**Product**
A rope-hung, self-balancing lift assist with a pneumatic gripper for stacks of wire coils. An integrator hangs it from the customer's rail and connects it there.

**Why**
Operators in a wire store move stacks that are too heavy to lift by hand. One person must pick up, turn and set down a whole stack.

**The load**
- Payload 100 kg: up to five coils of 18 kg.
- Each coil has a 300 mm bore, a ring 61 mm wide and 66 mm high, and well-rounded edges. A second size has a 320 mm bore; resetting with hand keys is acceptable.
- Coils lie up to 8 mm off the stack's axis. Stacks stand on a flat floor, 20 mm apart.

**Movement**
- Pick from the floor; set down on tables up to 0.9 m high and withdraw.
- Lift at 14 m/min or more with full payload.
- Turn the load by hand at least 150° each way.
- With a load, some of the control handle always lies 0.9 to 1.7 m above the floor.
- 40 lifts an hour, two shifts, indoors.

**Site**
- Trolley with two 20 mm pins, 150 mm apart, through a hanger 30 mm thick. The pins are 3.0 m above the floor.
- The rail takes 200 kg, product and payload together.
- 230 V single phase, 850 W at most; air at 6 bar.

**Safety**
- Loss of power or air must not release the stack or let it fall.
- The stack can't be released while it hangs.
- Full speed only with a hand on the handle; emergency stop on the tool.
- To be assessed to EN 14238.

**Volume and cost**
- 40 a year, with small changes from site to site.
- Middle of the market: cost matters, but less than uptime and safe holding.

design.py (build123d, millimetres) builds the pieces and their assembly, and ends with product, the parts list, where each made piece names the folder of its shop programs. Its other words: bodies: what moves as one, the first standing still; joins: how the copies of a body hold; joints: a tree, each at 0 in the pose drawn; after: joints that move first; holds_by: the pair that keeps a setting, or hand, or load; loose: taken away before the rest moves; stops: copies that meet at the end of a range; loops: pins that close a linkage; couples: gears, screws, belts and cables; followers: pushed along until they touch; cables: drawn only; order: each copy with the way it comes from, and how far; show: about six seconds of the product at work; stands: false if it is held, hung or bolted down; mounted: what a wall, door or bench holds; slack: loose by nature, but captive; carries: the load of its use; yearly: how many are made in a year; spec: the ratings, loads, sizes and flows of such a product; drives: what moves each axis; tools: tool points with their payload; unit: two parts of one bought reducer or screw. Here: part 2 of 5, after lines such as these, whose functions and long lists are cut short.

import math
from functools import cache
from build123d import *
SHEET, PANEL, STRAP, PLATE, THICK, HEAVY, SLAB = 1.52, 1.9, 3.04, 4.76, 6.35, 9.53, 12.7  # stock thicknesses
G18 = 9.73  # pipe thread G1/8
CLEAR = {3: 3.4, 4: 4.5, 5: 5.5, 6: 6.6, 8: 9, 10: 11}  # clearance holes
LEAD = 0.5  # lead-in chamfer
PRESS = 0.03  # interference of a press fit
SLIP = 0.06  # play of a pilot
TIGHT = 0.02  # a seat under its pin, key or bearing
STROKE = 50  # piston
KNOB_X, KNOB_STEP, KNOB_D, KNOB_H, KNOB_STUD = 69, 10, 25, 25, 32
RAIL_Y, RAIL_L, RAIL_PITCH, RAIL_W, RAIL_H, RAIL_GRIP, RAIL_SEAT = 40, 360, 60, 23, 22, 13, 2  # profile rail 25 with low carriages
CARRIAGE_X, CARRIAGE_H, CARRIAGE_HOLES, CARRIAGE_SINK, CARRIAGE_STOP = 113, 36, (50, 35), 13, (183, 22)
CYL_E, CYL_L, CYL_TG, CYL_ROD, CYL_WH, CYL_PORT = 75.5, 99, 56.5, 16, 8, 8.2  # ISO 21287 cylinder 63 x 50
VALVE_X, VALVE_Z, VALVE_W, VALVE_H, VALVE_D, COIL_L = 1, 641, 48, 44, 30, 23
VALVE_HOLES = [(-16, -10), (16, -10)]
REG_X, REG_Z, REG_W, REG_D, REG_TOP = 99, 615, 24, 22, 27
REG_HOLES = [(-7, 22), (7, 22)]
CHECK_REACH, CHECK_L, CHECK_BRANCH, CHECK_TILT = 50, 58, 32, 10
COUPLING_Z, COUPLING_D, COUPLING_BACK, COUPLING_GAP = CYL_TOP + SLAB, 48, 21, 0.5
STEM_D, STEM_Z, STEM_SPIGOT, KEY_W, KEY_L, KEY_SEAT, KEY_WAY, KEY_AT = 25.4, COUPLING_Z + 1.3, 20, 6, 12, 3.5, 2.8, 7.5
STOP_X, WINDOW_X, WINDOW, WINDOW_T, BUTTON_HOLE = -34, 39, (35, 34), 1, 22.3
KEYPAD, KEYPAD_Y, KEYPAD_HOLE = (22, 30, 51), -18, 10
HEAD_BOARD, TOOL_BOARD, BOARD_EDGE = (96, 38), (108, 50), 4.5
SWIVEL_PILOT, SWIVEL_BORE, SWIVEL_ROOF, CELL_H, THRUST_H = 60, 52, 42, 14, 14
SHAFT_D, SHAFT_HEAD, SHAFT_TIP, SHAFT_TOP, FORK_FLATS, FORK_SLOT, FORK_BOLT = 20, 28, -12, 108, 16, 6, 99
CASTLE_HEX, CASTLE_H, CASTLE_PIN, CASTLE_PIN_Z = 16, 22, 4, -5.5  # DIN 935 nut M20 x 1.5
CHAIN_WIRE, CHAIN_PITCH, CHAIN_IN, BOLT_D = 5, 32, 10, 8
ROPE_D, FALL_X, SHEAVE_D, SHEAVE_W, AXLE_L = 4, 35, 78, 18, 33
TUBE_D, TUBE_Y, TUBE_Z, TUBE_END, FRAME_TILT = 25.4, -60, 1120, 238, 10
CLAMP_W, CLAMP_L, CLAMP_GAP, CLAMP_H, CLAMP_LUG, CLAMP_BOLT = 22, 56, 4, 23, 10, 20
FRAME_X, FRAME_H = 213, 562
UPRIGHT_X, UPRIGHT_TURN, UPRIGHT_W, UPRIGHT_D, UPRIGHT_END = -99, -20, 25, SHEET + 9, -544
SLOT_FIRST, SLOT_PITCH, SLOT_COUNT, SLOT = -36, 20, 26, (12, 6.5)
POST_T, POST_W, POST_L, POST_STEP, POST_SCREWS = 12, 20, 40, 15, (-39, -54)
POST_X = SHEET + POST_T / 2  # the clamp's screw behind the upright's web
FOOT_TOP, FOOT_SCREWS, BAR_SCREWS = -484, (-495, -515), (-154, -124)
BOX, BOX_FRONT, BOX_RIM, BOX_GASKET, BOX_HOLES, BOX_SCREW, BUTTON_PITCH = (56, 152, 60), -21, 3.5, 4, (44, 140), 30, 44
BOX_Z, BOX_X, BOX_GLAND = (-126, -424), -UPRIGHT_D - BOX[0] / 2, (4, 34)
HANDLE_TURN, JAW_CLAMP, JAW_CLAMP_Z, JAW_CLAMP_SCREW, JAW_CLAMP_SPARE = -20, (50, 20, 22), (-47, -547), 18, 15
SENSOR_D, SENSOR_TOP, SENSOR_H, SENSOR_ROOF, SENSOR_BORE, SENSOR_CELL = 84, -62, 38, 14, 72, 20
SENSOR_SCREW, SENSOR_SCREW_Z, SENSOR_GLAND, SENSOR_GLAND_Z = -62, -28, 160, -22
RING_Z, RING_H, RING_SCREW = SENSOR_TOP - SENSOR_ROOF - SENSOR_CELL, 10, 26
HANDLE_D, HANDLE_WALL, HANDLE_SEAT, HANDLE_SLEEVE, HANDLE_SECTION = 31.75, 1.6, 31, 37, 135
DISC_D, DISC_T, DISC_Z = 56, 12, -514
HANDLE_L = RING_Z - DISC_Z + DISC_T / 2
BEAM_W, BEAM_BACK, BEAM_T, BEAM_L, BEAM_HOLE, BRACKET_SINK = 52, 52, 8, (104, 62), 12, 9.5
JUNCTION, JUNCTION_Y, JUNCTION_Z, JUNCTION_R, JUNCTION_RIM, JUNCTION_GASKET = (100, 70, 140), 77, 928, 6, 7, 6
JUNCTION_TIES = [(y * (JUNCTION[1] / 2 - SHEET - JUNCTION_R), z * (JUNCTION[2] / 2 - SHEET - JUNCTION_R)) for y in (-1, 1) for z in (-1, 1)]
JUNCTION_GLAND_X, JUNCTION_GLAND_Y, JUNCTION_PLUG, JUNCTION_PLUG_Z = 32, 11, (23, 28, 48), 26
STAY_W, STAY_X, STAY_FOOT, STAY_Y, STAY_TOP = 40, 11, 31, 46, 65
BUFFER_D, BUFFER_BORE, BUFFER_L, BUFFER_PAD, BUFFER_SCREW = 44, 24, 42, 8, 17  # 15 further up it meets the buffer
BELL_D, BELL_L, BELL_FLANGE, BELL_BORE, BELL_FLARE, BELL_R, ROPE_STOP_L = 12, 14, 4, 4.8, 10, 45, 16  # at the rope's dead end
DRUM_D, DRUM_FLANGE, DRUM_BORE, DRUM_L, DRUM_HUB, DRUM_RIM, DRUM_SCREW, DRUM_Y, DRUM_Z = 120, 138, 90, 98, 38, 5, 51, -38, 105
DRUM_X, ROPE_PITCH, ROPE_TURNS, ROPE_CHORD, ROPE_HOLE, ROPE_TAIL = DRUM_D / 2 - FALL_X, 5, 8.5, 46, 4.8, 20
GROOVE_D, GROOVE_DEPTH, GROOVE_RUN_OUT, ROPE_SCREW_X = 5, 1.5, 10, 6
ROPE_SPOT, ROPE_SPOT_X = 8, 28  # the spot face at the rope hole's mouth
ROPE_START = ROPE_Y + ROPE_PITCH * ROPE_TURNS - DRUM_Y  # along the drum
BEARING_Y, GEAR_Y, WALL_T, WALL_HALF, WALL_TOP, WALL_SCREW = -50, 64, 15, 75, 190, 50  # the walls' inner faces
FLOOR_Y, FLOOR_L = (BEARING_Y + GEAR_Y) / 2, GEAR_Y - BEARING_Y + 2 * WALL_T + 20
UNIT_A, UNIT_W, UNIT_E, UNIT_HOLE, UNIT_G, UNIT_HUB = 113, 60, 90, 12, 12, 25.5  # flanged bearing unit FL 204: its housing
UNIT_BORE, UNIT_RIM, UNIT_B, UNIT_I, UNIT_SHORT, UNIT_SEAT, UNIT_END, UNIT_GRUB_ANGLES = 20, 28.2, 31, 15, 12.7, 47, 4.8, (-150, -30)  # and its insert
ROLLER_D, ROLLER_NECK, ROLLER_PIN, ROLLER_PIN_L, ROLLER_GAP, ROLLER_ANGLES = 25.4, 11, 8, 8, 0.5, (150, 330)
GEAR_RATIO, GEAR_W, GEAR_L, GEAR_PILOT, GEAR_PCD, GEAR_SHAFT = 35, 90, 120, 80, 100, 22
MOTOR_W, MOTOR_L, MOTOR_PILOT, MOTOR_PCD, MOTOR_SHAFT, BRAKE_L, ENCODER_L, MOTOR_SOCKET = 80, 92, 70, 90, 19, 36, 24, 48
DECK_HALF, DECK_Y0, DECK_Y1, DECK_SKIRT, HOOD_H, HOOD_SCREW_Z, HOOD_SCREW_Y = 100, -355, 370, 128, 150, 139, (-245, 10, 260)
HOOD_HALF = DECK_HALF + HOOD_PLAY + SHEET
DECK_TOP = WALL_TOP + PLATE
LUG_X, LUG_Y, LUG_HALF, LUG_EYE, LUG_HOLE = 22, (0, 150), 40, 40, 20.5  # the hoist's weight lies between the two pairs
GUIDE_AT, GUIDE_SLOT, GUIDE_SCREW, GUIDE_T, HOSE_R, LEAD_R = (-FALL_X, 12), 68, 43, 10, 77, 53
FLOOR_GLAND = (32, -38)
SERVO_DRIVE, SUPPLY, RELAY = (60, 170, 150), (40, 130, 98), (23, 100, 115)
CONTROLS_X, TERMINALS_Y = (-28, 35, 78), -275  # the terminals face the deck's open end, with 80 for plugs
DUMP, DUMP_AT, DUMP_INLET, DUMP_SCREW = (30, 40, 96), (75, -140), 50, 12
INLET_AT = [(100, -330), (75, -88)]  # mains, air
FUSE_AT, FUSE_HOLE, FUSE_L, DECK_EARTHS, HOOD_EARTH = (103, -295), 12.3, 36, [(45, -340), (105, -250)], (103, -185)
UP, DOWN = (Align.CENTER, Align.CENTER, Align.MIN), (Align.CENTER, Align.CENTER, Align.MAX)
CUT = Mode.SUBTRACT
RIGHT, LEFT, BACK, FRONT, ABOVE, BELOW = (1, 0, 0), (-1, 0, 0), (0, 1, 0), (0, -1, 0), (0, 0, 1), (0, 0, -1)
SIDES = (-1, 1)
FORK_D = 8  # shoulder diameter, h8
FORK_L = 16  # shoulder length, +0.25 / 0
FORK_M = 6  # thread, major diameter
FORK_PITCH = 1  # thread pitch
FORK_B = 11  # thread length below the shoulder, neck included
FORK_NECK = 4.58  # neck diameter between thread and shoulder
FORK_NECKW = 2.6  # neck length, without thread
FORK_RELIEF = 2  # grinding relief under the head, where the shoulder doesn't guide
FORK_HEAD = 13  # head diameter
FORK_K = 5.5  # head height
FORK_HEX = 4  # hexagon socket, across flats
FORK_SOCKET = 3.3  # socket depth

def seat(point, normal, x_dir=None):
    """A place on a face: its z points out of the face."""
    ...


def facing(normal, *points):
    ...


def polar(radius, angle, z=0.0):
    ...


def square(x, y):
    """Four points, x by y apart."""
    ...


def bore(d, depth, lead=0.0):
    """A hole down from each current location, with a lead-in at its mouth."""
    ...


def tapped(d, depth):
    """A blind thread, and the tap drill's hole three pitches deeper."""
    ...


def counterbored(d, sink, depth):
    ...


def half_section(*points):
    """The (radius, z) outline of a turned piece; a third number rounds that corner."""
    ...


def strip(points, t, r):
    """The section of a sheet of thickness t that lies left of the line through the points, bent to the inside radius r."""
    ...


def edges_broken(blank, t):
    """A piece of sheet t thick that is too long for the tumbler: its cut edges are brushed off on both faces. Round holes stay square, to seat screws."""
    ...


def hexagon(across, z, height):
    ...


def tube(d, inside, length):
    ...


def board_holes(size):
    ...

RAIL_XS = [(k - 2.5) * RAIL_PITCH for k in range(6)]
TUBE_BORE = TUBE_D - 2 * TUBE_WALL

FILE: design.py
def upright_blank():
    """A slotted channel: the outside of its web lies on x = 0, z counts from the cross tube."""
    w = UPRIGHT_W / 2
    with BuildPart() as upright:
        extrude(Plane.XY.offset(UPRIGHT_END) * strip([(-UPRIGHT_D, -w), (0, -w), (0, w), (-UPRIGHT_D, w)], SHEET, SHEET), amount=-UPRIGHT_END - CLAMP_H - 1, dir=ABOVE)
        with BuildSketch(Plane.YZ):
            with Locations(*[(0, SLOT_FIRST - k * SLOT_PITCH) for k in range(SLOT_COUNT)]):
                SlotOverall(*SLOT, rotation=90)
        extrude(amount=-SHEET, mode=CUT)
    return upright.part


def make_upright():
    return edges_broken(upright_blank(), SHEET)


def make_upright_post():
    with BuildPart() as post:
        Box(POST_T, POST_W, POST_L, align=DOWN)
        chamfer(post.edges().filter_by(Axis.Z).group_by(Axis.X)[-1], 0.8)  # clears the channel's bends
        with Locations((POST_T / 2 + SHEET - UPRIGHT_D + 0.5, 0, -POST_L)):
            Box(POST_T, POST_W, POST_STEP, align=(Align.MAX, Align.CENTER, Align.MIN), mode=CUT)  # clears the upper box
        tapped(6, 7.5)
        with facing(RIGHT, *[(POST_T / 2, 0, z + CLAMP_H) for z in POST_SCREWS]):
            bore(5, POST_T)
    return post.part


BAR_HOLES = [(Rot(0, 0, -UPRIGHT_TURN) * Pos(x - UPRIGHT_X, 0, 0)).position - Vector(POST_X, 0, 0) for x in BAR_SCREWS]  # as the upright sees them


def make_upright_foot():
    """Its sole is cut askew, to follow the lower bar. z counts from the bar's top."""
    w, knee = POST_W / 2 - 1, -SHEET - 14
    end = BAR_HOLES[0] + (BAR_HOLES[0] - BAR_HOLES[1]).normalized() * 9
    with BuildPart() as foot:
        extrude(Plane.XZ * strip([(knee, 0), (-SHEET, 0), (-SHEET, FOOT_TOP + FRAME_H)], PLATE, 5), amount=w, both=True)
        with BuildSketch():
            Polygon((knee, -w), (knee, w), (end.X, end.Y + w + 2), (end.X, end.Y - w - 2), (knee - 4, -w - 5), align=None)
            with Locations(*BAR_HOLES):
                Circle(CLEAR[6] / 2, mode=CUT)
        extrude(amount=PLATE, dir=ABOVE)
        with facing(RIGHT, *[(-SHEET, 0, z + FRAME_H) for z in FOOT_SCREWS]):
            bore(5, PLATE)
    return foot.part


def make_nut_plate():
    with BuildPart() as plate:
        with BuildSketch():
            RectangleRounded(46, POST_W, 2)
            with GridLocations(BAR_SCREWS[1] - BAR_SCREWS[0], 0, 2, 1):
                Circle(3, mode=CUT)
        extrude(amount=PLATE)
    return plate.part


def lower_bar_blank():
    with BuildPart() as bar:
        with BuildSketch():
            SlotCenterToCenter(2 * FRAME_X, TUBE_D)
            with Locations(*[(x, 0) for x in (-FRAME_X, *BAR_SCREWS, FRAME_X)]):
                Circle(CLEAR[6] / 2, mode=CUT)
        extrude(amount=PLATE)
    return bar.part


def make_lower_bar():
    return edges_broken(lower_bar_blank(), PLATE)


def make_box_gasket():
    with BuildPart() as gasket:
        with BuildSketch():
            RectangleRounded(BOX[0] + 2 * BOX_RIM, BOX[1] + 2 * BOX_RIM, 8)
            RectangleRounded(BOX[0] - 12, BOX[1] - 24, 4, mode=CUT)
            with Locations(*square(*BOX_HOLES)):
                Circle(CLEAR[4] / 2, mode=CUT)
        extrude(amount=BOX_GASKET)
    return gasket.part


def make_box_face():
    with BuildPart() as face:
        with BuildSketch():
            RectangleRounded(BOX[0] + 1, BOX[1] + 1, 5.5)
            with Locations(*square(*BOX_HOLES)):
                Circle(CLEAR[4] / 2, mode=CUT)
            with GridLocations(0, BUTTON_PITCH, 1, 3):
                Circle(BUTTON_HOLE / 2, mode=CUT)  # IEC 60947-5-1, 22 mm
        extrude(amount=PANEL)
    return face.part


# ================================================================ sensing handle
def make_sensor_housing():
    r, core = SENSOR_D / 2, (TUBE_D + 0.1) / 2
    with BuildPart() as housing:
        revolve(half_section((core, 0), (r - 1, 0), (r, -1), (r, 1 - SENSOR_H), (r - 1, -SENSOR_H), (SENSOR_BORE / 2 + LEAD, -SENSOR_H), (SENSOR_BORE / 2, LEAD - SENSOR_H),
                             (SENSOR_BORE / 2, -SENSOR_ROOF), (core, -SENSOR_ROOF)), Axis.Z)
        for angle in (SENSOR_SCREW, SENSOR_SCREW + 180):
            with facing(polar(1, angle), polar(r, angle, SENSOR_SCREW_Z)):
                bore(CLEAR[4], 10)
        with facing(polar(1, SENSOR_GLAND), polar(r, SENSOR_GLAND, SENSOR_GLAND_Z)):
            bore(12, 10)
        with facing(RIGHT, (r, 0, -SENSOR_ROOF / 2)):  # set screw onto the core
            bore(6, r)
            bore(7, 16)
    return housing.part


def make_handle_ring():
    r, hole = SENSOR_BORE / 2 - 0.7, HANDLE_SEAT / 2
    with BuildPart() as ring:
        revolve(half_section((hole, 0), (RING_SCREW + 4, 0), (RING_SCREW + 4, -1), (r, -1), (r, 1 - RING_H), (r - 1, -RING_H), (hole + LEAD, -RING_H), (hole, LEAD - RING_H)), Axis.Z)
        with facing(BELOW, *[polar(RING_SCREW, a, -RING_H) for a in (90, 210, 330)]):
            counterbored(4, 4.5, RING_H)
    return ring.part


def make_handle_tube():
    """Its top is turned down to press into the ring; its foot is knurled for the disc."""
    r, hole, fit = HANDLE_D / 2, HANDLE_D / 2 - HANDLE_WALL, (HANDLE_SEAT + 0.08) / 2
    with BuildPart() as part:
        revolve(half_section((hole, 0), (r, 0), (r, HANDLE_L - RING_H), (fit, HANDLE_L - RING_H), (fit, HANDLE_L - LEAD), (fit - LEAD, HANDLE_L), (hole, HANDLE_L)), Axis.Z)
    return part.part


def make_handle_disc():
    """Guides the handle's foot on the core, and keeps the hand from slipping off."""
    r, core, cup = DISC_D / 2, TUBE_D / 2 + 0.15, HANDLE_D / 2 - 0.04
    with BuildPart() as disc:
        revolve(half_section((cup + LEAD, 0), (r, 0, 2), (r, -DISC_T, 2), (core, -DISC_T), (core, -DISC_T / 2), (cup, -DISC_T / 2), (cup, -LEAD)), Axis.Z)
    return disc.part


BEAM_FRONT = JAW_CLAMP[1] + COUPLING_GAP
JAW_CLAMP_HOLES = [(s * JAW_CLAMP_SCREW, -BEAM_FRONT, 0) for s in SIDES]


def handle_clamp():
    w, depth, h = JAW_CLAMP
    with BuildPart() as clamp:
        with BuildSketch() as outline:
            with Locations((0, -COUPLING_GAP)):
                Rectangle(w, depth, align=(Align.CENTER, Align.MAX))
            fillet(outline.vertices().group_by(Axis.Y)[0], 4)
            Circle(TUBE_D / 2, mode=CUT)
        extrude(amount=h / 2, both=True)
    return clamp.part


def make_handle_clamp_front():
    with BuildPart() as clamp:
        add(handle_clamp())
        with facing(FRONT, *JAW_CLAMP_HOLES):
            counterbored(6, 6, BEAM_FRONT)
        with facing(FRONT, (0, -BEAM_FRONT, 0)):
            bore(4.2, BEAM_FRONT)
        with facing(FRONT, (-7, -BEAM_FRONT, 0), (7, -BEAM_FRONT, 0)):
            bore(2, 2)
    return clamp.part


def make_handle_clamp_back():
    with BuildPart() as clamp:
        add(handle_clamp())
        with facing(FRONT, *JAW_CLAMP_HOLES):
            bore(6, BEAM_FRONT)
        with facing(BELOW, (-JAW_CLAMP_SCREW, -JAW_CLAMP_SPARE, -JAW_CLAMP[2] / 2)):
            bore(5, JAW_CLAMP[2] / 2)
    return clamp.part


def beam_bracket(length):
    """The origin is the middle of its clamp; the arm reaches up behind the handle."""
    h = JAW_CLAMP[2] / 2
    with BuildPart() as bracket:
        with BuildSketch(Plane.YZ):
            Polygon((BEAM_FRONT, -h), (BEAM_BACK, -h), (BEAM_BACK, length - h), (BEAM_BACK - BEAM_T, length - h), (BEAM_BACK - BEAM_T, h), (BEAM_FRONT, h), align=None)
        extrude(amount=BEAM_W / 2, both=True)
        with facing(BACK, *[(s * JAW_CLAMP_SCREW, BEAM_BACK, 0) for s in SIDES]):
            counterbored(6, BRACKET_SINK, BEAM_BACK)
        with facing(BACK, *[(s * BEAM_HOLE, BEAM_BACK, length - h - 7) for s in SIDES]):
            bore(CLEAR[4], BEAM_T)
    return bracket.part


def make_sensor_bracket():
    return beam_bracket(BEAM_L[0])


def make_reflector_bracket():
    return beam_bracket(BEAM_L[1])


# ================================================================ junction box
def junction_half(holes):
    """The front half as it stands; holes: (diameter, way it faces, points)."""
    w, depth, h = (v / 2 for v in JUNCTION)
    with BuildPart() as half:
        extrude(Plane.YZ * strip([(0, h), (-depth, h), (-depth, -h), (0, -h)], SHEET, JUNCTION_R), amount=w, both=True)
        for d, way, points in holes:
            with facing(way, *points):
                bore(d, SHEET)
    return half.part


JUNCTION_FLOOR_GLAND = (JUNCTION_GLAND_X + 2, -JUNCTION_GLAND_Y, -JUNCTION[2] / 2)


def make_junction_front():
    return junction_half([(16.3, FRONT, [(JUNCTION_GLAND_X, -JUNCTION[1] / 2, 0)]), (16.3, BELOW, [JUNCTION_FLOOR_GLAND]),
                          (CLEAR[5], BELOW, [(s * STAY_X, STAY_TOP - JUNCTION_Y, -JUNCTION[2] / 2) for s in SIDES])])


def make_junction_rear():
    return junction_half([(16.3, BELOW, [JUNCTION_FLOOR_GLAND])])


def make_junction_gasket():
    with BuildPart() as gasket:
        with BuildSketch():
            RectangleRounded(JUNCTION[1] + 2 * JUNCTION_RIM, JUNCTION[2] + 2 * JUNCTION_RIM, 12)
            RectangleRounded(JUNCTION[1] - 14, JUNCTION[2] - 28, 2, mode=CUT)
            with Locations(*JUNCTION_TIES):
                Circle(CLEAR[4] / 2, mode=CUT)
        extrude(amount=JUNCTION_GASKET)
    return gasket.part


def junction_lid(holes):
    with BuildPart() as lid:
        with BuildSketch():
            RectangleRounded(JUNCTION[1] + JUNCTION_RIM, JUNCTION[2] + JUNCTION_RIM, 9)
            for d, points in [(CLEAR[4], JUNCTION_TIES), *holes]:
                with Locations(*points):
                    Circle(d / 2, mode=CUT)
        extrude(amount=STRAP)
    return lid.part


PLUG_HOLES = [(0, s * JUNCTION_PLUG_Z + k * 17) for s in SIDES for k in SIDES]
PLUG_Y = -12


def make_board_lid():
    return junction_lid([(3, [(y, x) for x, y in board_holes(TOOL_BOARD)])])


def make_plug_lid():
    return junction_lid([(CLEAR[3], [(PLUG_Y + x, y) for x, y in PLUG_HOLES]), (16, [(PLUG_Y, s * JUNCTION_PLUG_Z) for s in SIDES])])


def make_junction_stay():
    rise = JUNCTION_Z - JUNCTION[2] / 2 - COUPLING_Z
    with BuildPart() as stay:
        line = [(STAY_FOOT - 8, 0), (STAY_Y + PLATE, 0), (STAY_Y + PLATE, rise - PLATE), (STAY_TOP + 12, rise - PLATE)]
        extrude(Plane.YZ * strip(line, PLATE, 5), amount=STAY_W / 2, both=True)
        with Locations(*[(s * STAY_X, y, z) for s in SIDES for y, z in ((STAY_FOOT, PLATE), (STAY_TOP, rise))]):
            bore(CLEAR[5], PLATE)
    return stay.part


def make_stay_plate():
    """Backs the junction box's floor."""
    with BuildPart() as plate:
        with BuildSketch():
            RectangleRounded(STAY_W, 18, 2)
            with GridLocations(2 * STAY_X, 0, 2, 1):
                Circle(2.5, mode=CUT)
        extrude(amount=THICK)
    return plate.part


# ================================================================ hoist
WALL_SCREWS = [(DRUM_X + s * WALL_SCREW, y) for s in SIDES for y in (BEARING_Y - WALL_T / 2, GEAR_Y + WALL_T / 2)]
CONTROLS_AT = [(x, TERMINALS_Y + size[1] / 2) for x, size in zip(CONTROLS_X, (SERVO_DRIVE, SUPPLY, RELAY))]
CONTROL_SCREWS = [(x, y + s * (y - TERMINALS_Y - 12)) for x, y in CONTROLS_AT for s in SIDES] + [(DUMP_AT[0], DUMP_AT[1] + s * DUMP_SCREW) for s in SIDES]
GUIDE_SCREWS, BUFFER_SCREWS = [(GUIDE_AT[0], GUIDE_AT[1] + s * GUIDE_SCREW) for s in SIDES], [(0, s * BUFFER_SCREW) for s in SIDES]
ROLLER_AT = [polar((DRUM_D + ROPE_D + ROLLER_D) / 2 + ROLLER_GAP, a)[:2] for a in ROLLER_ANGLES]
GEAR_SCREWS = [polar(GEAR_PCD / 2, a)[:2] for a in range(45, 360, 90)]
MOTOR_SCREWS = [polar(MOTOR_PCD / 2, a)[:2] for a in range(45, 360, 90)]
DRUM_SCREWS = [polar(DRUM_SCREW, a)[:2] for a in range(45, 360, 90)]


def hoist_deck_blank():
    line = [(DRUM_X + DECK_HALF, DECK_SKIRT), (DRUM_X + DECK_HALF, DECK_TOP), (DRUM_X - DECK_HALF, DECK_TOP), (DRUM_X - DECK_HALF, DECK_SKIRT)]
    with BuildPart() as deck:
        extrude(Plane.XZ.offset(-DECK_Y0) * strip(line, PLATE, 7), amount=DECK_Y1 - DECK_Y0, dir=BACK)
        for d, points in ((CLEAR[8], WALL_SCREWS), (CLEAR[4], CONTROL_SCREWS), (16, INLET_AT), (FUSE_HOLE, [FUSE_AT]), (4, DECK_EARTHS)):
            with Locations(*[(x, y, DECK_TOP) for x, y in points]):
                bore(d, PLATE)
        for s in SIDES:
            with facing((s, 0, 0), *[(DRUM_X + s * DECK_HALF, y, HOOD_SCREW_Z) for y in HOOD_SCREW_Y]):
                bore(5, PLATE)
    return deck.part


def make_hoist_deck():
    return edges_broken(hoist_deck_blank(), PLATE)


def make_hoist_lug():
    with BuildPart() as lug:
        with BuildSketch() as outline:
            Trapezoid(2 * LUG_HALF, LUG_EYE + 26, 78, align=(Align.CENTER, Align.MIN))
            fillet(outline.vertices().group_by(Axis.Y)[-1], 20)
            with Locations((0, LUG_EYE)):
                Circle(LUG_HOLE / 2, mode=CUT)  # a trolley's 20 mm pin
        extrude(amount=HEAVY)
    return lug.part


def hoist_wall():
    """The blank of both walls: the origin is on the drum's axis, the inner face lies on z = 0."""
    with BuildPart() as wall:
        with Locations((0, THICK - DRUM_Z, 0)):
            Box(2 * WALL_HALF, WALL_TOP - THICK, WALL_T, align=(Align.CENTER, Align.MIN, Align.MAX))
        for way, y in ((FRONT, THICK - DRUM_Z), (BACK, WALL_TOP - DRUM_Z)):
            with facing(way, *[(s * WALL_SCREW, y, -WALL_T / 2) for s in SIDES]):
                tapped(8, 22)
    return wall.part


def make_gear_wall():
    with BuildPart() as wall:
        add(hoist_wall())
        with facing(BELOW, (0, 0, -WALL_T)):
            bore(GEAR_PILOT, WALL_T, LEAD)
        with Locations(*GEAR_SCREWS):
            counterbored(6, 6.5, WALL_T)
        with Locations(*ROLLER_AT):
            bore(ROLLER_PIN + 0.2, ROLLER_PIN_L + 1)
    return wall.part


def make_bearing_wall():
    with BuildPart() as wall:
        add(hoist_wall())
        bore(UNIT_BORE + 4, WALL_T)
        with GridLocations(UNIT_E, 0, 2, 1):
            bore(10, WALL_T)  # UCFL 204
        with Locations(*[(-x, y) for x, y in ROLLER_AT]):
            bore(ROLLER_PIN + 0.2, ROLLER_PIN_L + 1)
    return wall.part


def make_hoist_floor():
    with BuildPart() as floor:
        with BuildSketch():
            with Locations((DRUM_X, FLOOR_Y)):
                RectangleRounded(2 * WALL_HALF, FLOOR_L, 4)
            with Locations(GUIDE_AT):
                SlotOverall(GUIDE_SLOT + 2, 9, rotation=90, mode=CUT)
            holes = [(CLEAR[8], WALL_SCREWS), (5, GUIDE_SCREWS), (CLEAR[5], BUFFER_SCREWS), (BELL_D - PRESS, [(FALL_X, 0)]), (12, [(0, 0)]), (16, [(HOSE_R, 0), FLOOR_GLAND])]
            for d, points in holes:
                with Locations(*points):
                    Circle(d / 2, mode=CUT)
        extrude(amount=THICK)
    return floor.part


def make_rope_guide():
    with BuildPart() as guide:
        with BuildSketch():
            RectangleRounded(24, 2 * GUIDE_SCREW + 14, 4)
            SlotOverall(GUIDE_SLOT, ROPE_D + 3.5, rotation=90, mode=CUT)
            with GridLocations(0, 2 * GUIDE_SCREW, 1, 2):
                Circle(CLEAR[5] / 2, mode=CUT)
        extrude(amount=GUIDE_T)
    return guide.part


def make_buffer_tube():
    """Stands round the limit switch, and takes the block if it runs on."""
    r, hole = BUFFER_D / 2, BUFFER_BORE / 2
    with BuildPart() as buffer:
        revolve(half_section((hole, 0), (r, 0), (r, BUFFER_L), (hole, BUFFER_L)), Axis.Z)
        with facing(BELOW, *BUFFER_SCREWS):
            tapped(5, 12)
    return buffer.part


def make_buffer_pad():
    return tube(BUFFER_D, BUFFER_BORE, BUFFER_PAD)


def make_rope_bell():
    """The dead end bends over its flare when the tool swings. z = 0 is the floor's top."""
    r, hole, mouth = BELL_D / 2, BELL_BORE / 2, BELL_FLANGE - BELL_L
    wide = hole + BELL_R - math.sqrt(BELL_R**2 - BELL_FLARE**2)
    with BuildPart() as bell:
        with BuildSketch(Plane.XZ):
            with BuildLine():
                Polyline((wide, mouth), (r - LEAD, mouth), (r, mouth + LEAD), (r, 0), (r + 3, 0), (r + 3, BELL_FLANGE), (hole, BELL_FLANGE), (hole, mouth + BELL_FLARE))
                TangentArc((hole, mouth + BELL_FLARE), (wide, mouth), tangent=(0, -1))
            make_face()
        revolve(axis=Axis.Z)
    return bell.part


ROLLER_L = GEAR_Y - BEARING_Y - 1


def make_rope_roller():
    """Stands close over the turns, so that a slack rope stays in its groove. z = 0 is its shoulder at the bearing wall."""
    r, neck, pin = ROLLER_D / 2, ROLLER_NECK / 2, ROLLER_PIN / 2
    start = DRUM_Y - BEARING_Y + 1
    end, tip = start + DRUM_L - DRUM_RIM - 3, ROLLER_L + ROLLER_PIN_L
    with BuildPart() as roller:
        revolve(half_section((0, -ROLLER_PIN_L), (pin - LEAD, -ROLLER_PIN_L), (pin, LEAD - ROLLER_PIN_L), (pin, 0), (neck, 0), (neck, start), (r, start), (r, end), (neck, end), (neck, ROLLER_L),
                             (pin, ROLLER_L), (pin, tip - LEAD), (pin - LEAD, tip), (0, tip)), Axis.Z)
    return roller.part


GROOVE_R = (DRUM_D - ROPE_D) / 2  # at its root


def drum_blank():
    rim, hub, hole = DRUM_L - DRUM_RIM, DRUM_L - DRUM_HUB, GEAR_SHAFT / 2
    crest, run_out, relief = GROOVE_R + GROOVE_DEPTH, rim - GROOVE_RUN_OUT, GROOVE_R - 0.2
    with BuildPart() as blank:
        revolve(Rot(0, 0, 180) * half_section((DRUM_BORE / 2 + LEAD, 0), (crest, 0), (crest, run_out), (relief, run_out), (relief, rim), (DRUM_FLANGE / 2, rim), (DRUM_FLANGE / 2, DRUM_L),
                                              (hole + LEAD, DRUM_L), (hole, DRUM_L - LEAD), (hole, hub), (DRUM_BORE / 2, hub), (DRUM_BORE / 2, LEAD)), Axis.Z)
    return blank.part


def make_drum():
    """A right-handed groove lays the rope in one layer."""
    r, hub, hole, path_r = GROOVE_R, DRUM_L - DRUM_HUB, GEAR_SHAFT / 2, GROOVE_R + GROOVE_D / 2
    with BuildPart() as turn:
        with BuildLine() as path:
            Helix(ROPE_PITCH, ROPE_PITCH, path_r)
        with BuildSketch(Plane.XZ):
            with Locations((path_r, 0)):
                Circle(GROOVE_D / 2)
                Rectangle(GROOVE_D, GROOVE_D - 0.2, mode=Mode.INTERSECT)
        sweep(path=path.line, is_frenet=True)
    with BuildPart() as drum:
        add(drum_blank())
        for k in range(1, math.ceil(ROPE_START / ROPE_PITCH) + 2):
            add(Pos(0, 0, ROPE_START - k * ROPE_PITCH) * turn.part, mode=CUT)
        with Locations((0, 0, hub)):
            Box(hole + KEY_WAY, KEY_W, DRUM_HUB, align=(Align.MIN, Align.CENTER, Align.MIN), mode=CUT)  # DIN 6885 keyway
        with facing(BELOW, *DRUM_SCREWS):
            tapped(5, 12)
        with facing(LEFT, (-ROPE_TAIL, ROPE_CHORD, ROPE_START)):
            bore(ROPE_HOLE, r + ROPE_TAIL)  # the rope's end lies in this chord under two set screws, which three dead turns relieve
            Cone(ROPE_HOLE / 2, 0, 0.3 * ROPE_HOLE, align=UP, mode=CUT)
        with facing(RIGHT, (r, ROPE_CHORD, ROPE_START)):
            bore(ROPE_SPOT, r - ROPE_SPOT_X)  # the drill starts square on its floor
        with facing(BACK, *[(s * ROPE_SCREW_X, r, ROPE_START) for s in SIDES]):
            tapped(6, r - ROPE_CHORD + 4)
    return drum.part


def make_drum_end():
    shoulder, r, pilot = BEARING_Y - DRUM_Y + 2, (UNIT_BORE - TIGHT) / 2, (DRUM_BORE - SLIP) / 2
    tip = BEARING_Y - WALL_T - DRUM_Y - 34
    with BuildPart() as end:
        revolve(half_section((0, 4), (pilot - LEAD, 4), (pilot, 4 - LEAD), (pilot, 0), (DRUM_FLANGE / 2, 0), (DRUM_FLANGE / 2, -DRUM_RIM), (13, -DRUM_RIM), (13, shoulder), (r, shoulder),
                             (r, tip + LEAD), (r - LEAD, tip), (0, tip)), Axis.Z)
        with Locations(*DRUM_SCREWS):
            bore(CLEAR[5], DRUM_RIM)
    return end.part


def hoist_hood_blank():
    x0, x1 = DRUM_X - HOOD_HALF, DRUM_X + HOOD_HALF
    with BuildPart() as hood:
        extrude(Plane.XZ.offset(1 - DECK_Y0) * strip([(x0, HOOD_H), (x0, 0), (x1, 0), (x1, HOOD_H)], SHEET, 5), amount=DECK_Y1 - DECK_Y0 + 2, dir=BACK)
        with BuildSketch():
            with Locations((DRUM_X, FLOOR_Y)):
                RectangleRounded(2 * WALL_HALF + 4, FLOOR_L + 4, 5)
            with Locations(HOOD_EARTH):
                Circle(CLEAR[4] / 2)
        extrude(amount=SHEET, mode=CUT)
        for way, x in ((LEFT, x0), (RIGHT, x1)):
            with facing(way, *[(x, y, HOOD_SCREW_Z) for y in HOOD_SCREW_Y]):
                bore(CLEAR[5], SHEET)
    return hood.part


def make_hoist_hood():
    return edges_broken(hoist_hood_blank(), SHEET)


def make_hood_end():
    with BuildPart() as end:
        with BuildSketch():
            RectangleRounded(2 * HOOD_HALF, DECK_TOP, 5 + SHEET, align=(Align.CENTER, Align.MIN))
            with Locations((0, DECK_TOP / 2)):
                with GridLocations(70, 14, 2, 7):
                    SlotOverall(56, 5, mode=CUT)  # vents
        extrude(amount=SHEET)
    return end.part


# ================================================================ standard parts
CAP_HEAD = {3: (5.5, 2.5), 4: (7, 3), 5: (8.5, 4), 6: (10, 5), 8: (13, 6), 10: (16, 8)}  # diameter, key
PAN_HEAD = {3: (5.6, 2.4), 4: (8, 3.1), 5: (9.5, 3.7)}  # diameter, height
LOCK_NUT = {4: (7, 3.2, 5), 5: (8, 4.7, 6.2), 6: (10, 5.2, 7), 8: (13, 6.8, 9.2)}  # across flats, height of the hexagon, overall
WASHER_T = 2  # ISO 7089 M10
GLAND = {12: (15, 16.7, 22), 16: (19, 21.2, 25)}  # across flats, cap, height


def key_socket(across, z, depth):
    with BuildSketch(Plane.XY.offset(z)) as section:
        RegularPolygon(across / 2, 6, major_radius=False)
    extrude(section.sketch, amount=-depth, mode=CUT)


def shank(d, length):
    return [(0, -length), (0.38 * d, -length), (d / 2, 0.12 * d - length)]


@cache
def cap_screw(d, length):
    r = CAP_HEAD[d][0] / 2
    with BuildPart() as screw:
        revolve(half_section(*shank(d, length), (d / 2, 0), (r, 0), (r, 0.9 * d), (r - 0.08 * d, d), (0, d)), Axis.Z)
        key_socket(CAP_HEAD[d][1], d, 0.55 * d)
    return screw.part

@cache
def sunk_screw(d, length):
    with BuildPart() as screw:
        revolve(half_section(*shank(d, length), (d / 2, -0.62 * d), (1.12 * d, 0), (0, 0)), Axis.Z)
        key_socket(CAP_HEAD[d][1] * 0.8, 0, 0.44 * d)
    return screw.part


@cache
def pan_screw(d, length):
    r, h = PAN_HEAD[d][0] / 2, PAN_HEAD[d][1]
    with BuildPart() as screw:
        revolve(half_section(*shank(d, length), (d / 2, 0), (r, 0), (r, h, 0.55 * h), (0, h)), Axis.Z)
        with Locations((0, 0, h)):
            for angle in (0, 90):
                Box(d, 0.22 * d, 0.55 * h, rotation=(0, 0, angle), align=DOWN, mode=CUT)
    return screw.part


@cache
def button_screw(d, length):
    with BuildPart() as screw:
        revolve(half_section(*shank(d, length), (d / 2, 0), (0.95 * d, 0), (0.95 * d, 0.55 * d, 0.48 * d), (0, 0.55 * d)), Axis.Z)
        key_socket(0.6 * d, 0.55 * d, 0.33 * d)
    return screw.part


def make_fork_screw():
    down = (Align.CENTER, Align.CENTER, Align.MAX)
    with BuildPart() as screw:
        with Locations((0, 0, FORK_L + FORK_K)):
            Cylinder(FORK_HEAD / 2, FORK_K, align=down)
        chamfer(screw.edges().group_by(Axis.Z)[-1], 0.04 * FORK_HEAD)
        with BuildSketch(Plane.XY.offset(FORK_L + FORK_K)):
            RegularPolygon(FORK_HEX / 2, 6, major_radius=False)
        extrude(amount=-FORK_SOCKET, mode=Mode.SUBTRACT)
        with Locations((0, 0, FORK_L)):
            Cylinder(0.47 * FORK_D, FORK_RELIEF, align=down)
        with Locations((0, 0, FORK_L - FORK_RELIEF)):
            Cylinder(FORK_D / 2, FORK_L - FORK_RELIEF, align=down)  # the ground shoulder
        chamfer(screw.edges().group_by(Axis.Z)[0], 0.03 * FORK_D)
        Cylinder(FORK_NECK / 2, FORK_NECKW, align=down)
        with Locations((0, 0, -FORK_NECKW)):
            Cylinder(FORK_M / 2, FORK_B - FORK_NECKW, align=down)  # the thread, at its major diameter
        chamfer(screw.edges().group_by(Axis.Z)[0], 0.6 * FORK_PITCH)
    return screw.part


@cache
def washer():
    return tube(20, 10.5, WASHER_T)


def set_screw(d, length):
    with BuildPart() as screw:
        revolve(half_section(*shank(d, length), (d / 2, 0), (0, 0)), Axis.Z)
        key_socket(d / 2, 0, 0.6 * d)
    return screw.part


@cache
def nut(d, across, height):
    with BuildPart() as part:
        hexagon(across, 0, height)
        edge = 0.06 * across
        revolve(half_section((d / 2, 0), (across / 2, 0), (0.6 * across, edge), (0.6 * across, height - edge), (across / 2, height), (d / 2, height)), Axis.Z, mode=Mode.INTERSECT)
    return part.part


@cache
def lock_nut(d):
    across, hexagon_h, height = LOCK_NUT[d]
    with BuildPart() as part:
        add(nut(d, across, hexagon_h))
        revolve(half_section((d / 2, hexagon_h), (0.47 * across, hexagon_h), (0.4 * across, height), (d / 2, height)), Axis.Z)
    return part.part


def make_castle_nut():
    with BuildPart() as part:
        add(nut(SHAFT_D, 30, CASTLE_HEX))
        with Locations((0, 0, CASTLE_HEX)):
            add(tube(28, SHAFT_D, CASTLE_H - CASTLE_HEX))
            for angle in (0, 60, 120):
                Box(30, CASTLE_PIN + 0.5, CASTLE_H, rotation=(0, 0, angle), align=UP, mode=CUT)
    return part.part


def make_spring_pin():
    with BuildPart() as part:
        Cylinder(CASTLE_PIN / 2, 30, align=DOWN)
        chamfer(part.edges().filter_by(GeomType.CIRCLE), 0.75, 0.4)
        bore(CASTLE_PIN - 1.6, 30)
        Box(0.48, CASTLE_PIN, 30, align=(Align.CENTER, Align.MAX, Align.MAX), mode=CUT)
    return part.part


@cache
def pin(d, length):
    with BuildPart() as part:
        Cylinder(d / 2, length, align=UP)
        chamfer(part.edges().filter_by(GeomType.CIRCLE), 0.1 * d)
    return part.part


def bearing_inner(size):
    return tube(size[1], size[0], size[3])


def bearing_outer(size):
    with BuildPart() as ring:
        add(tube(size[2], size[1] + 0.2, size[3]))
        for way, z in ((BELOW, 0), (ABOVE, size[3])):
            with facing(way, (0, 0, z)):
                bore(size[2] - 5, 0.3)  # the seals lie back
    return ring.part


@cache
def gland(d):
    across, cap, h = GLAND[d]
    with BuildPart() as part:
        revolve(half_section((0, -8), (d / 2, -8), (d / 2, 0), (0.4 * across, 0), (0.4 * across, 5.5), (cap / 2, 7), (cap / 2, h - 5), (0.36 * cap, h), (0, h)), Axis.Z)
        hexagon(across, 0, 3.5)
        with Locations((0, 0, h)):
            bore(d - 5, h + 8)
    return part.part


@cache
def standoff(d, across, length, stud):
    with BuildPart() as part:
        hexagon(across, 0, length)
        Cylinder(d / 2, stud, align=DOWN)
        with Locations((0, 0, length)):
            bore(d, 2.5 * d)
    return part.part


def make_tie_spacer():
    return tube(2 * JUNCTION_R, 4, JUNCTION[0])


def make_key():
    with BuildPart() as key:
        with BuildSketch():
            SlotOverall(KEY_L, KEY_W)
        extrude(amount=KEY_W)
    return key.part


def make_tube_plug():
    with BuildPart() as plug:
        revolve(half_section((0, 2), (TUBE_D / 2, 2, 1.2), (TUBE_D / 2, 0), (TUBE_BORE / 2 + 0.02, 0), (TUBE_BORE / 2 + 0.02, -11), (8.5, -12), (8.5, 0), (0, 0)), Axis.Z)
    return plug.part


def make_knob():
    r = KNOB_D / 2
    with BuildPart() as knob:
        revolve(half_section(*shank(8, KNOB_STUD), (4, 0), (6.5, 0), (6.5, KNOB_H - 10), (r, KNOB_H - 10, 2), (r, KNOB_H, 3), (0, KNOB_H)), Axis.Z)
        with Locations((0, 0, KNOB_H)):
            with PolarLocations(r + 0.6, 16):
                bore(2.4, 10)
    return knob.part


def make_chain_link():
    """It lies in the xy plane, along y."""
    with BuildPart() as link:
        with BuildSketch(mode=Mode.PRIVATE) as path:
            SlotOverall(CHAIN_PITCH + CHAIN_WIRE, CHAIN_IN + CHAIN_WIRE, rotation=90)
        line = path.sketch.wire()
        with BuildSketch(Plane(line @ 0, z_dir=line % 0)):
            Circle(CHAIN_WIRE / 2)
        sweep(path=line)
    return link.part


# ---------------------------------------------------------------- guides and bearings
def rail_section(play):
    w, waist, h = RAIL_W / 2 + play, 8.4 + play, RAIL_H
    half = [(w, -play), (w, h * 0.45), (waist, h * 0.58), (waist, h * 0.68), (w, h * 0.8), (w, h * 0.95 + play), (w - h * 0.05, h + play)]
    with BuildSketch() as section:
        Polygon(*half, *[(-y, z) for y, z in half[::-1]], align=None)
    return Plane.YZ * section.sketch


def make_rail():
    with BuildPart() as rail:
        extrude(rail_section(0), amount=RAIL_L / 2, both=True)
        with Locations(*[(x, 0, RAIL_H) for x in RAIL_XS]):
            bore(7, RAIL_H)
            bore(11, RAIL_H - RAIL_GRIP)
    return rail.part


def make_carriage():
    with BuildPart() as carriage:
        with Locations((0, 0, 5.5)):
            Box(78.6, 48, CARRIAGE_H - 5.5, align=UP)
            Box(104.6, 46.7, CARRIAGE_H - 6.8, align=UP)  # end caps and seals
        extrude(rail_section(0.05), amount=RAIL_L / 2, both=True, mode=CUT)
        with Locations(*[(x, y, CARRIAGE_H) for x, y in square(*CARRIAGE_HOLES)]):
            bore(6, 8)
    return carriage.part


UNIT_GRUBS = [seat(polar(UNIT_RIM / 2, a, UNIT_I - UNIT_SHORT + UNIT_B - UNIT_END), polar(1, a)) for a in UNIT_GRUB_ANGLES]


def make_unit_housing():
    """Its bearing swivels in a spherical seat, and its holes let it settle on the drum's axis before the screws are tightened."""
    with BuildPart() as housing:
        with BuildSketch():
            Circle(UNIT_W / 2)
            with GridLocations(UNIT_E, 0, 2, 1):
                Circle((UNIT_A - UNIT_E) / 2)
            make_hull()
        extrude(amount=UNIT_G)
        Cylinder(UNIT_W / 2 - 2, UNIT_HUB, align=UP)
        with Locations((0, 0, UNIT_HUB)):
            bore(UNIT_RIM + 0.2, UNIT_HUB)
            bore(UNIT_SEAT - 5, 3)
            with GridLocations(UNIT_E, 0, 2, 1):
                bore(UNIT_HOLE, UNIT_HUB)
    return housing.part


def make_unit_ring():
    with BuildPart() as ring:
        with Locations((0, 0, UNIT_I - UNIT_SHORT)):
            add(tube(UNIT_RIM, UNIT_BORE, UNIT_B))
        with Locations(*UNIT_GRUBS):
            bore(6, UNIT_RIM / 2)
    return ring.part


THRUST_BALL, THRUST_R = 7.9, 15


def thrust_washer(hole, outside, top):
    t = (THRUST_H - 0.55 * THRUST_BALL) / 2
    with BuildPart() as washer:
        with Locations((0, 0, (THRUST_H - t) * top)):
            add(tube(outside, hole, t))
        with Locations((0, 0, THRUST_H / 2)):
            Torus(THRUST_R, THRUST_BALL / 2 + 0.02, mode=CUT)
    return washer.part


def make_thrust_balls():
    with BuildPart() as balls:
        with Locations((0, 0, THRUST_H / 2 - 1.4)):
            add(tube(2 * THRUST_R + 9, 2 * THRUST_R - 9, 2.8))  # cage
        with Locations((0, 0, THRUST_H / 2)):
            with PolarLocations(THRUST_R, 10):
                Sphere(THRUST_BALL / 2)
    return balls.part


def make_load_cell():
    with BuildPart() as cell:
        revolve(half_section((11, 0), (20, 0), (20, 1), (SWIVEL_BORE / 2 - 0.1, 1), (SWIVEL_BORE / 2 - 0.1, CELL_H), (19, CELL_H), (19, CELL_H - 1), (11, CELL_H - 1)), Axis.Z)
    return cell.part


# ---------------------------------------------------------------- pneumatics
ELBOWS = {"G1/8-6": (G18, 6, 13, 12.8, 14, 21, 6), "G1/8-4": (G18, 6, 13, 10.5, 13, 18.5, 4), "M5-4": (5, 4, 8, 10.5, 12, 18.5, 4)}  # thread, its length, hexagon, body, axis, reach, tube
TEE_L, TEE_AXIS, TEE_REACH, THROTTLE_AXIS, THROTTLE_REACH, BRANCH_L, BANJO_R, NIPPLE_L, SWITCH_H = 28, 11, 14, 7, 16, 17, 7.5, 18, 50
VALVE_PORT_Z, VALVE_SPOOL, COIL_STUB, PLUG_AXIS, PLUG_REACH, SWITCH_PORT = 10, 6, 8, 12, 24, (11, 0, 43)
VALVE_TOP_PORTS, VALVE_LOW_PORTS = (-8, 8), (-16, 0, 16)  # ISO 11727: outlets 4 and 2 above; exhaust 5, supply 1 and exhaust 3 below


def make_cylinder_body():
    """z = 0 is the front face; the rod comes out below."""
    cap = 2 * CYL_PORT
    with BuildPart() as body:
        with BuildSketch():
            RectangleRounded(CYL_E, CYL_E, 7.5)
        extrude(amount=CYL_L)
        with BuildSketch(Plane.XY.offset(cap)):
            Circle(63 / 2)
            with PolarLocations(CYL_E / 2, 4):
                with Locations((0, -15), (0, 15)):
                    Rectangle(7, 6)  # sensor grooves
        extrude(amount=CYL_L - 2 * cap, mode=CUT)
        with facing(BELOW, (0, 0, 0)):
            bore(CYL_ROD + 0.1, cap)
        for way, z in ((BELOW, 0), (ABOVE, CYL_L)):
            with facing(way, *[(x, y, z) for x, y in square(CYL_TG, CYL_TG)]):
                bore(8, 16)
        with facing(FRONT, *[(0, -CYL_E / 2, z) for z in (CYL_PORT, CYL_L - CYL_PORT)]):
            bore(G18, 7.5)
            bore(3, 14)
        for z in (CYL_PORT, CYL_L - cap):
            with Locations((0, 13 - CYL_E / 2, z)):
                Cylinder(1.5, CYL_PORT, align=UP, mode=CUT)  # from each port into its chamber
    return body.part


def make_cylinder_rod():
    """z = 0 is the rod's end."""
    piston = STROKE + CYL_WH + 2 * CYL_PORT
    with BuildPart() as rod:
        revolve(half_section((0, 0), (7.5, 0), (CYL_ROD / 2, LEAD), (CYL_ROD / 2, piston), (31.45, piston), (31.45, piston + CYL_L - 4 * CYL_PORT - STROKE), (0, piston + CYL_L - 4 * CYL_PORT - STROKE)), Axis.Z)
        with facing(BELOW, (0, 0, 0)):
            bore(10, 16)
    return rod.part


def make_reed_switch():
    with BuildPart() as switch:
        Box(4.5, 6, 22, align=(Align.MAX, Align.CENTER, Align.CENTER))
    return switch.part


@cache
def elbow(kind):
    thread, length, across, body, axis, reach, hose = ELBOWS[kind]
    with BuildPart() as part:
        Cylinder(thread / 2, length, align=DOWN)
        hexagon(across, 0, 4.5)
        revolve(half_section((0, 0), (0.38 * body, 0), (0.38 * body, axis + body / 2 + 0.3, 2), (0, axis + body / 2 + 0.3)), Axis.Z)
        with facing(RIGHT, (reach, 0, axis)):
            Cylinder(body / 2, reach + 1, align=DOWN)
            bore(hose, 10)
    return part.part


def make_tee():
    with BuildPart() as tee:
        Cylinder(2.5, 4, align=DOWN)
        Cylinder(4.5, TEE_L, align=UP)
        with facing(RIGHT, (TEE_REACH, 0, TEE_AXIS)):
            Cylinder(4.2, TEE_REACH, align=DOWN)
            bore(4, 8)
        with Locations((0, 0, TEE_L)):
            bore(4, 8)
    return tee.part


def make_check_valve():
    with BuildPart() as valve:
        revolve(half_section((0, -6), (G18 / 2, -6), (G18 / 2, 0), (6.5, 0), (6.5, CHECK_REACH - 8), (BANJO_R, CHECK_REACH - 8), (BANJO_R, CHECK_REACH + 9, 1.5), (0, CHECK_REACH + 9)), Axis.Z)
        with Locations((0, 0, CHECK_REACH + 9)):
            Box(12, 1.5, 1.5, rotation=(0, 0, 30), align=DOWN, mode=CUT)
        for start, length in ((12, 10), (CHECK_L - 18, 15)):
            with BuildSketch(Plane.YZ.offset(start)):
                with Locations((0, CHECK_REACH)):
                    RegularPolygon(5.5, 6, major_radius=False)
            extrude(amount=length)
        with facing(RIGHT, (CHECK_L, 0, CHECK_REACH)):
            Cylinder(4.5, CHECK_L + BANJO_R, align=DOWN)
            bore(5, 5)  # pilot port
        with facing(FRONT, (CHECK_BRANCH, -BRANCH_L, CHECK_REACH)):
            Cylinder(4.2, BRANCH_L, align=DOWN)
            bore(5, 5)
        with facing(LEFT, (-BANJO_R, 0, CHECK_REACH)):
            bore(5, 5)  # test port
    return valve.part


def make_throttle():
    with BuildPart() as throttle:
        revolve(half_section((0, -4), (2.5, -4), (2.5, 0), (6.5, 0), (6.5, 13), (4, 13), (4, 16), (2.5, 16), (2.5, 19), (0, 19)), Axis.Z)
        with facing(RIGHT, (THROTTLE_REACH, 0, THROTTLE_AXIS)):
            Cylinder(4.5, THROTTLE_REACH, align=DOWN)
            bore(5, 5)
    return throttle.part


def make_pressure_switch():
    with BuildPart() as switch:
        Cylinder(2.5, 4, align=DOWN)
        hexagon(9, 0, 10)
        with BuildSketch(Plane.XY.offset(10)):
            RectangleRounded(28, 16, 2)
        extrude(amount=26)
        hexagon(12, 36, SWITCH_H - 36)
        with facing(RIGHT, SWITCH_PORT):
            Cylinder(4.5, SWITCH_PORT[0], align=DOWN)
            bore(4, 8)  # push-in port
        with facing(FRONT, (-8, -8, 14), (8, -8, 14)):
            bore(3.3, 16)
    return switch.part


def make_port_plug():
    with BuildPart() as plug:
        revolve(half_section((0, -8), (2, -8), (2, 0), (3, 0), (3, 8), (0, 8)), Axis.Z)
    return plug.part


def make_dump_valve():
    """It hangs from z = 0; air comes in at +y and leaves downward."""
    with BuildPart() as valve:
        Box(*DUMP, align=DOWN)
        with facing(LEFT, (-DUMP[0] / 2, 0, 20 - DUMP[2])):
            Cone(5.5, 4, 4, align=UP)  # silencer
        with Locations((0, -DUMP_SCREW), (0, DUMP_SCREW)):
            bore(4, 8)
        for way, point in ((BACK, (0, DUMP[1] / 2, -DUMP_INLET)), (BELOW, (0, 0, -DUMP[2]))):
            with facing(way, point):
                bore(8.1, 14)
    return valve.part


def make_valve_body():
    with BuildPart() as body:
        Box(VALVE_W, VALVE_H, VALVE_D, align=UP)
        with Locations((0, VALVE_SPOOL, VALVE_D)):
            Box(34, 20, 8, align=UP)  # pilot stage
            with Locations((0, -2, 0)):
                Box(16, 34, 13, align=UP)
        with Locations(*[(x, y, VALVE_D) for x, y in VALVE_HOLES]):
            bore(CLEAR[4], VALVE_D)
        with facing(BACK, *[(x, VALVE_H / 2, VALVE_PORT_Z) for x in VALVE_TOP_PORTS]):
            bore(G18, 7)
        with facing(FRONT, *[(x, -VALVE_H / 2, VALVE_PORT_Z) for x in VALVE_LOW_PORTS]):
            bore(G18, 7)
    return body.part


def make_valve_coil():
    with BuildPart() as coil:
        with BuildSketch():
            RectangleRounded(28, 26, 4)
        extrude(amount=COIL_L)
        Cylinder(4, COIL_L + COIL_STUB, align=UP)  # M8 plug
    return coil.part


def make_coil_plug():
    with BuildPart() as plug:
        revolve(half_section((4, 0), (5, 0), (5, 7), (5.8, 7), (5.8, PLUG_AXIS + 5.5, 2.5), (0, PLUG_AXIS + 5.5), (0, 6), (4, 6)), Axis.Z)
        with facing(RIGHT, (PLUG_REACH, 0, PLUG_AXIS)):
            Cone(5, 3.8, PLUG_REACH, align=DOWN)
            bore(3.5, 6)
    return plug.part


def make_silencer():
    with BuildPart() as silencer:
        revolve(half_section((0, -6), (G18 / 2, -6), (G18 / 2, 0), (5.5, 0), (5.5, 4), (4.5, 4), (3.5, 16), (0, 16)), Axis.Z)
    return silencer.part


def make_regulator():
    with BuildPart() as body:
        with Locations((0, REG_TOP, 0)):
            Box(REG_W, REG_TOP + 14, REG_D, align=(Align.CENTER, Align.MAX, Align.MIN))
        with facing(FRONT, (0, -22, REG_D / 2)):
            Cylinder(9, 8, align=DOWN)  # setting knob
        with Locations((0, 0, REG_D)):
            bore(G18, 10.5)
            with Locations(*REG_HOLES):
                bore(CLEAR[4], REG_D)
        for s in SIDES:
            with facing((s, 0, 0), (s * REG_W / 2, 0, REG_D / 2)):
                bore(G18, 6.5)
        with facing(BACK, (0, REG_TOP, REG_D / 2 + 2)):
            bore(5, 5)
    return body.part


GAUGE_D, GAUGE_DIAL = 39, 29


def make_gauge_case():
    r = GAUGE_D / 2
    with BuildPart() as case:
        revolve(half_section((0, -8), (G18 / 2, -8), (G18 / 2, 0), (7, 0), (7, 8), (r - 1, 8, 2), (r - 1, 28), (r, 28), (r, 34, 0.9), (r - 2, 34), (r - 2, GAUGE_DIAL), (1, GAUGE_DIAL), (1, GAUGE_DIAL + 2), (0, GAUGE_DIAL + 2)), Axis.Z)
    return case.part


def make_gauge_dial():
    with BuildPart() as dial:
        with BuildSketch():
            Circle(GAUGE_D / 2 - 2)
            Circle(1, mode=CUT)
            with PolarLocations(14, 11, -45, 270, endpoint=True):
                Rectangle(3.4, 0.6, mode=CUT)
            with PolarLocations(15, 10, -31.5, 243, endpoint=True):
                Rectangle(1.6, 0.4, mode=CUT)
        extrude(amount=0.5)
    return dial.part


def make_gauge_pointer():
    with BuildPart() as pointer:
        with BuildSketch():
            Circle(2.2)
            Polygon((-1.4, -9), (1.4, -9), (0.2, 14), (-0.2, 14), align=None)
            Circle(1, mode=CUT)
        extrude(amount=1)
    return pointer.part


COUPLER_L, COUPLER_TAIL = 68, 17


def make_air_coupler():
    with BuildPart() as coupler:
        revolve(half_section((2, 0), (7, 0), (7, 6), (9, 7), (9, 13), (10.5, 14), (10.5, 22), (9, 23), (9, 48), (7.5, 50), (7.5, 55), (9, 55), (9, COUPLER_L - 3), (7.5, COUPLER_L), (6, COUPLER_L), (6, 56), (2, 56)), Axis.Z)
        hexagon(21, 26, 18)
        with Locations((0, 0, COUPLER_L - 11)):
            add(tube(20, 17, 7))  # the hose's clamp band, and its ear
            with Locations((-10.5, 0)):
                Box(5, 6, 7, align=UP)
    return coupler.part


def make_coupler_tail():
    with BuildPart() as tail:
        revolve(half_section((2, 0), (6.4, 0), (6.4, 2 - COUPLER_TAIL), (5, -COUPLER_TAIL), (3, -COUPLER_TAIL), (3, -5), (2, -5)), Axis.Z)
    return tail.part


def make_hose_clip():
    """The origin is its screw; the hose runs along y."""
    with BuildPart() as clip:
        with BuildSketch(Plane.XZ):
            with Locations((0, 0.6)):
                Rectangle(16, 1.2)
            with Locations((-13, 7.2)):
                Circle(7.2)
            with Locations((-9, 0.6)):
                Rectangle(8, 1.2)
            with Locations((-13, 7.2)):
                Circle(6.1, mode=CUT)
        extrude(amount=6, both=True)
        with Locations((0, 0, 1.2)):
            bore(CLEAR[4], 1.2)
    return clip.part


def make_bulkhead():
    with BuildPart() as union:
        Cylinder(8, 18, align=DOWN)
        hexagon(19, 0, 6)
        Cylinder(8, 18, align=UP)
        with Locations((0, 0, 18)):
            bore(12.1, 16)
            bore(6, 36)
        with facing(BELOW, (0, 0, -18)):
            bore(8.1, 14)
    return union.part


# ---------------------------------------------------------------- controls and sensors
BEZEL_D, BEZEL_H, BUTTON_D, BUTTON_DEPTH, LAMP_DEPTH, STOP_RISE, STOP_DEPTH = 29.5, 11, 22.5, 52, 42, 39, 47


def make_button_barrel():
    with BuildPart() as barrel:
        revolve(half_section((0, -18), (11, -18), (11, 0), (BEZEL_D / 2, 0), (BEZEL_D / 2, BEZEL_H - 2.2), (BEZEL_D / 2 - 2.2, BEZEL_H), (BUTTON_D / 2 + 0.05, BEZEL_H), (BUTTON_D / 2 + 0.05, 1), (0, 1)), Axis.Z)
    return barrel.part


def make_button_cap():
    with BuildPart() as cap:
        revolve(half_section((0, 5.2), (BUTTON_D / 2, 5.2), (BUTTON_D / 2, BEZEL_H, 0.8), (0, BEZEL_H)), Axis.Z)
    return cap.part


@cache
def ring_nut():
    with BuildPart() as ring:
        with BuildSketch():
            Circle(14.5)
            with PolarLocations(14.5, 12):
                Circle(1.2, mode=CUT)
            Circle(11, mode=CUT)
        extrude(amount=5)
    return ring.part


def contact_block(start, depth, count):
    with BuildPart() as block:
        with Locations((0, 0, -start)):
            Box(BEZEL_D, BEZEL_D, 8, align=DOWN)
            with GridLocations(0, 10, 1, count):
                Box(38, 9.7, depth - start, align=DOWN)
            bore(22, 4)
        with Locations((0, 0, -depth)):
            with GridLocations(28, 10, 2, count):
                Cylinder(3, 3, align=UP, mode=CUT)  # terminals
    return block.part


def make_lamp_body():
    with BuildPart() as body:
        revolve(half_section((0, -LAMP_DEPTH), (11, -LAMP_DEPTH), (11, 0), (14.5, 0), (14.5, 3), (10, 3), (10, 7), (0, 7)), Axis.Z)
    return body.part


@cache
def lamp_lens():
    with BuildPart() as lens:
        revolve(half_section((0, 8), (10, 8), (10, 3), (13.5, 3), (13.5, 12, 3), (0, 12)), Axis.Z)
    return lens.part


def make_stop_body():
    with BuildPart() as body:
        revolve(half_section((0, -13), (11, -13), (11, 0), (BEZEL_D / 2, 0), (BEZEL_D / 2, BEZEL_H, 1.2), (9.05, BEZEL_H), (9.05, 1), (0, 1)), Axis.Z)
    return body.part


def make_stop_head():
    with BuildPart() as head:
        revolve(half_section((0, 6.5), (9, 6.5), (9, 20), (15, 20, 1.5), (15, STOP_RISE, 8), (0, STOP_RISE)), Axis.Z)
    return head.part


def make_display():
    with BuildPart() as display:
        Box(WINDOW[0] - 4, WINDOW[1] - 4, 9, align=DOWN)
        Box(WINDOW[0] - 10, WINDOW[1] - 10, 1.5, align=UP)
    return display.part


def make_side_key():
    """It stands on z = 0; its key faces -y."""
    h, depth, length = KEYPAD
    with BuildPart() as key:
        Box(length, depth, h, align=UP)
        chamfer(key.edges().group_by(Axis.Z)[-1], 1.5)
        with facing(FRONT, (0, -depth / 2, h / 2)):
            Cylinder(6.5, 2.5, align=UP)
        with facing(FRONT, (-20, -depth / 2, h / 2), (20, -depth / 2, h / 2)):
            bore(3, 8)
        with Locations((-KEYPAD_HOLE, 0, h), (KEYPAD_HOLE, 0, h)):
            counterbored(4, 8, h)
    return key.part


SOCKET_H, SOCKET_DEPTH, CABLE_PLUG_L = 10, 13, 44


@cache
def socket():
    with BuildPart() as part:
        Cylinder(8, SOCKET_DEPTH, align=DOWN)
        hexagon(19, 0, 3)
        Cylinder(7.5, SOCKET_H, align=UP)
        with Locations((0, 0, SOCKET_H)):
            bore(12, 8)
    return part.part


@cache
def cable_plug():
    with BuildPart() as plug:
        revolve(half_section((0, -7), (6, -7), (6, 0), (9, 0), (9, 12), (8, 13), (8, 32), (5.5, CABLE_PLUG_L), (4, CABLE_PLUG_L), (4, 34), (0, 34)), Axis.Z)
    return plug.part


def button_box(gland_ends):
    """z = 0 is its open front; y points up."""
    w, h, depth = BOX
    with BuildPart() as box:
        with BuildSketch():
            RectangleRounded(w, h, 6)
        extrude(amount=-depth)
        with BuildSketch():
            RectangleRounded(w - 5, h - 5, 4)
            with Locations(*square(*BOX_HOLES)):
                Rectangle(9, 9, mode=CUT)
        extrude(amount=2.5 - depth, mode=CUT)
        with Locations(*square(*BOX_HOLES)):
            bore(4, 12)
        with facing(RIGHT, *[(w / 2, s * BOX_SCREW, BOX_FRONT) for s in SIDES]):
            Cylinder(5, 8, align=DOWN)
            bore(5, 8)
        for s in gland_ends:
            with facing((0, s, 0), (BOX_GLAND[0], s * h / 2, -BOX_GLAND[1])):
                bore(16, 2.5)
        if -1 in gland_ends:
            with facing(BELOW, (BOX_GLAND[0], BOX_OUTLET, -depth)):
                bore(16, 2.5)
    return box.part


BOX_OUTLET = 58


def make_junction_plug():
    """It stands on z = 0; y points up, its front faces -x."""
    h, depth, length = JUNCTION_PLUG
    with BuildPart() as plug:
        Box(depth, length, h - 3, align=UP)
        Box(depth, length - 16, h, align=UP)
        with facing(BELOW, (0, -17, 0), (0, 17, 0)):
            bore(3, 8)
        with facing(LEFT, (-depth / 2, 0, h / 2)):
            bore(16, 9)
        with facing(LEFT, (-depth / 2, -20, 12), (-depth / 2, 20, 12)):
            bore(3, 7)
    return plug.part


def make_blanking_plug():
    with BuildPart() as plug:
        revolve(half_section((0, -7), (8, -7), (8, 0), (9.5, 0), (9.5, 2, 1), (0, 2)), Axis.Z)
        key_socket(8, 2, 4)
    return plug.part


def make_handle_cell():
    """The origin is the sensor housing's."""
    r = SENSOR_BORE / 2 - 0.05
    with BuildPart() as cell:
        with Locations((0, 0, -SENSOR_ROOF - SENSOR_CELL)):
            add(tube(2 * r, TUBE_D + 2, SENSOR_CELL))
        with facing(BELOW, *[polar(RING_SCREW, a, -SENSOR_ROOF - SENSOR_CELL) for a in (90, 210, 330)]):
            bore(4, 8)
        for angle in (SENSOR_SCREW, SENSOR_SCREW + 180):
            with facing(polar(1, angle), polar(r, angle, SENSOR_SCREW_Z)):
                bore(4, 7)
        with facing(polar(1, SENSOR_GLAND), polar(r, SENSOR_GLAND, SENSOR_GLAND_Z)):
            bore(13, 5)
    return cell.part
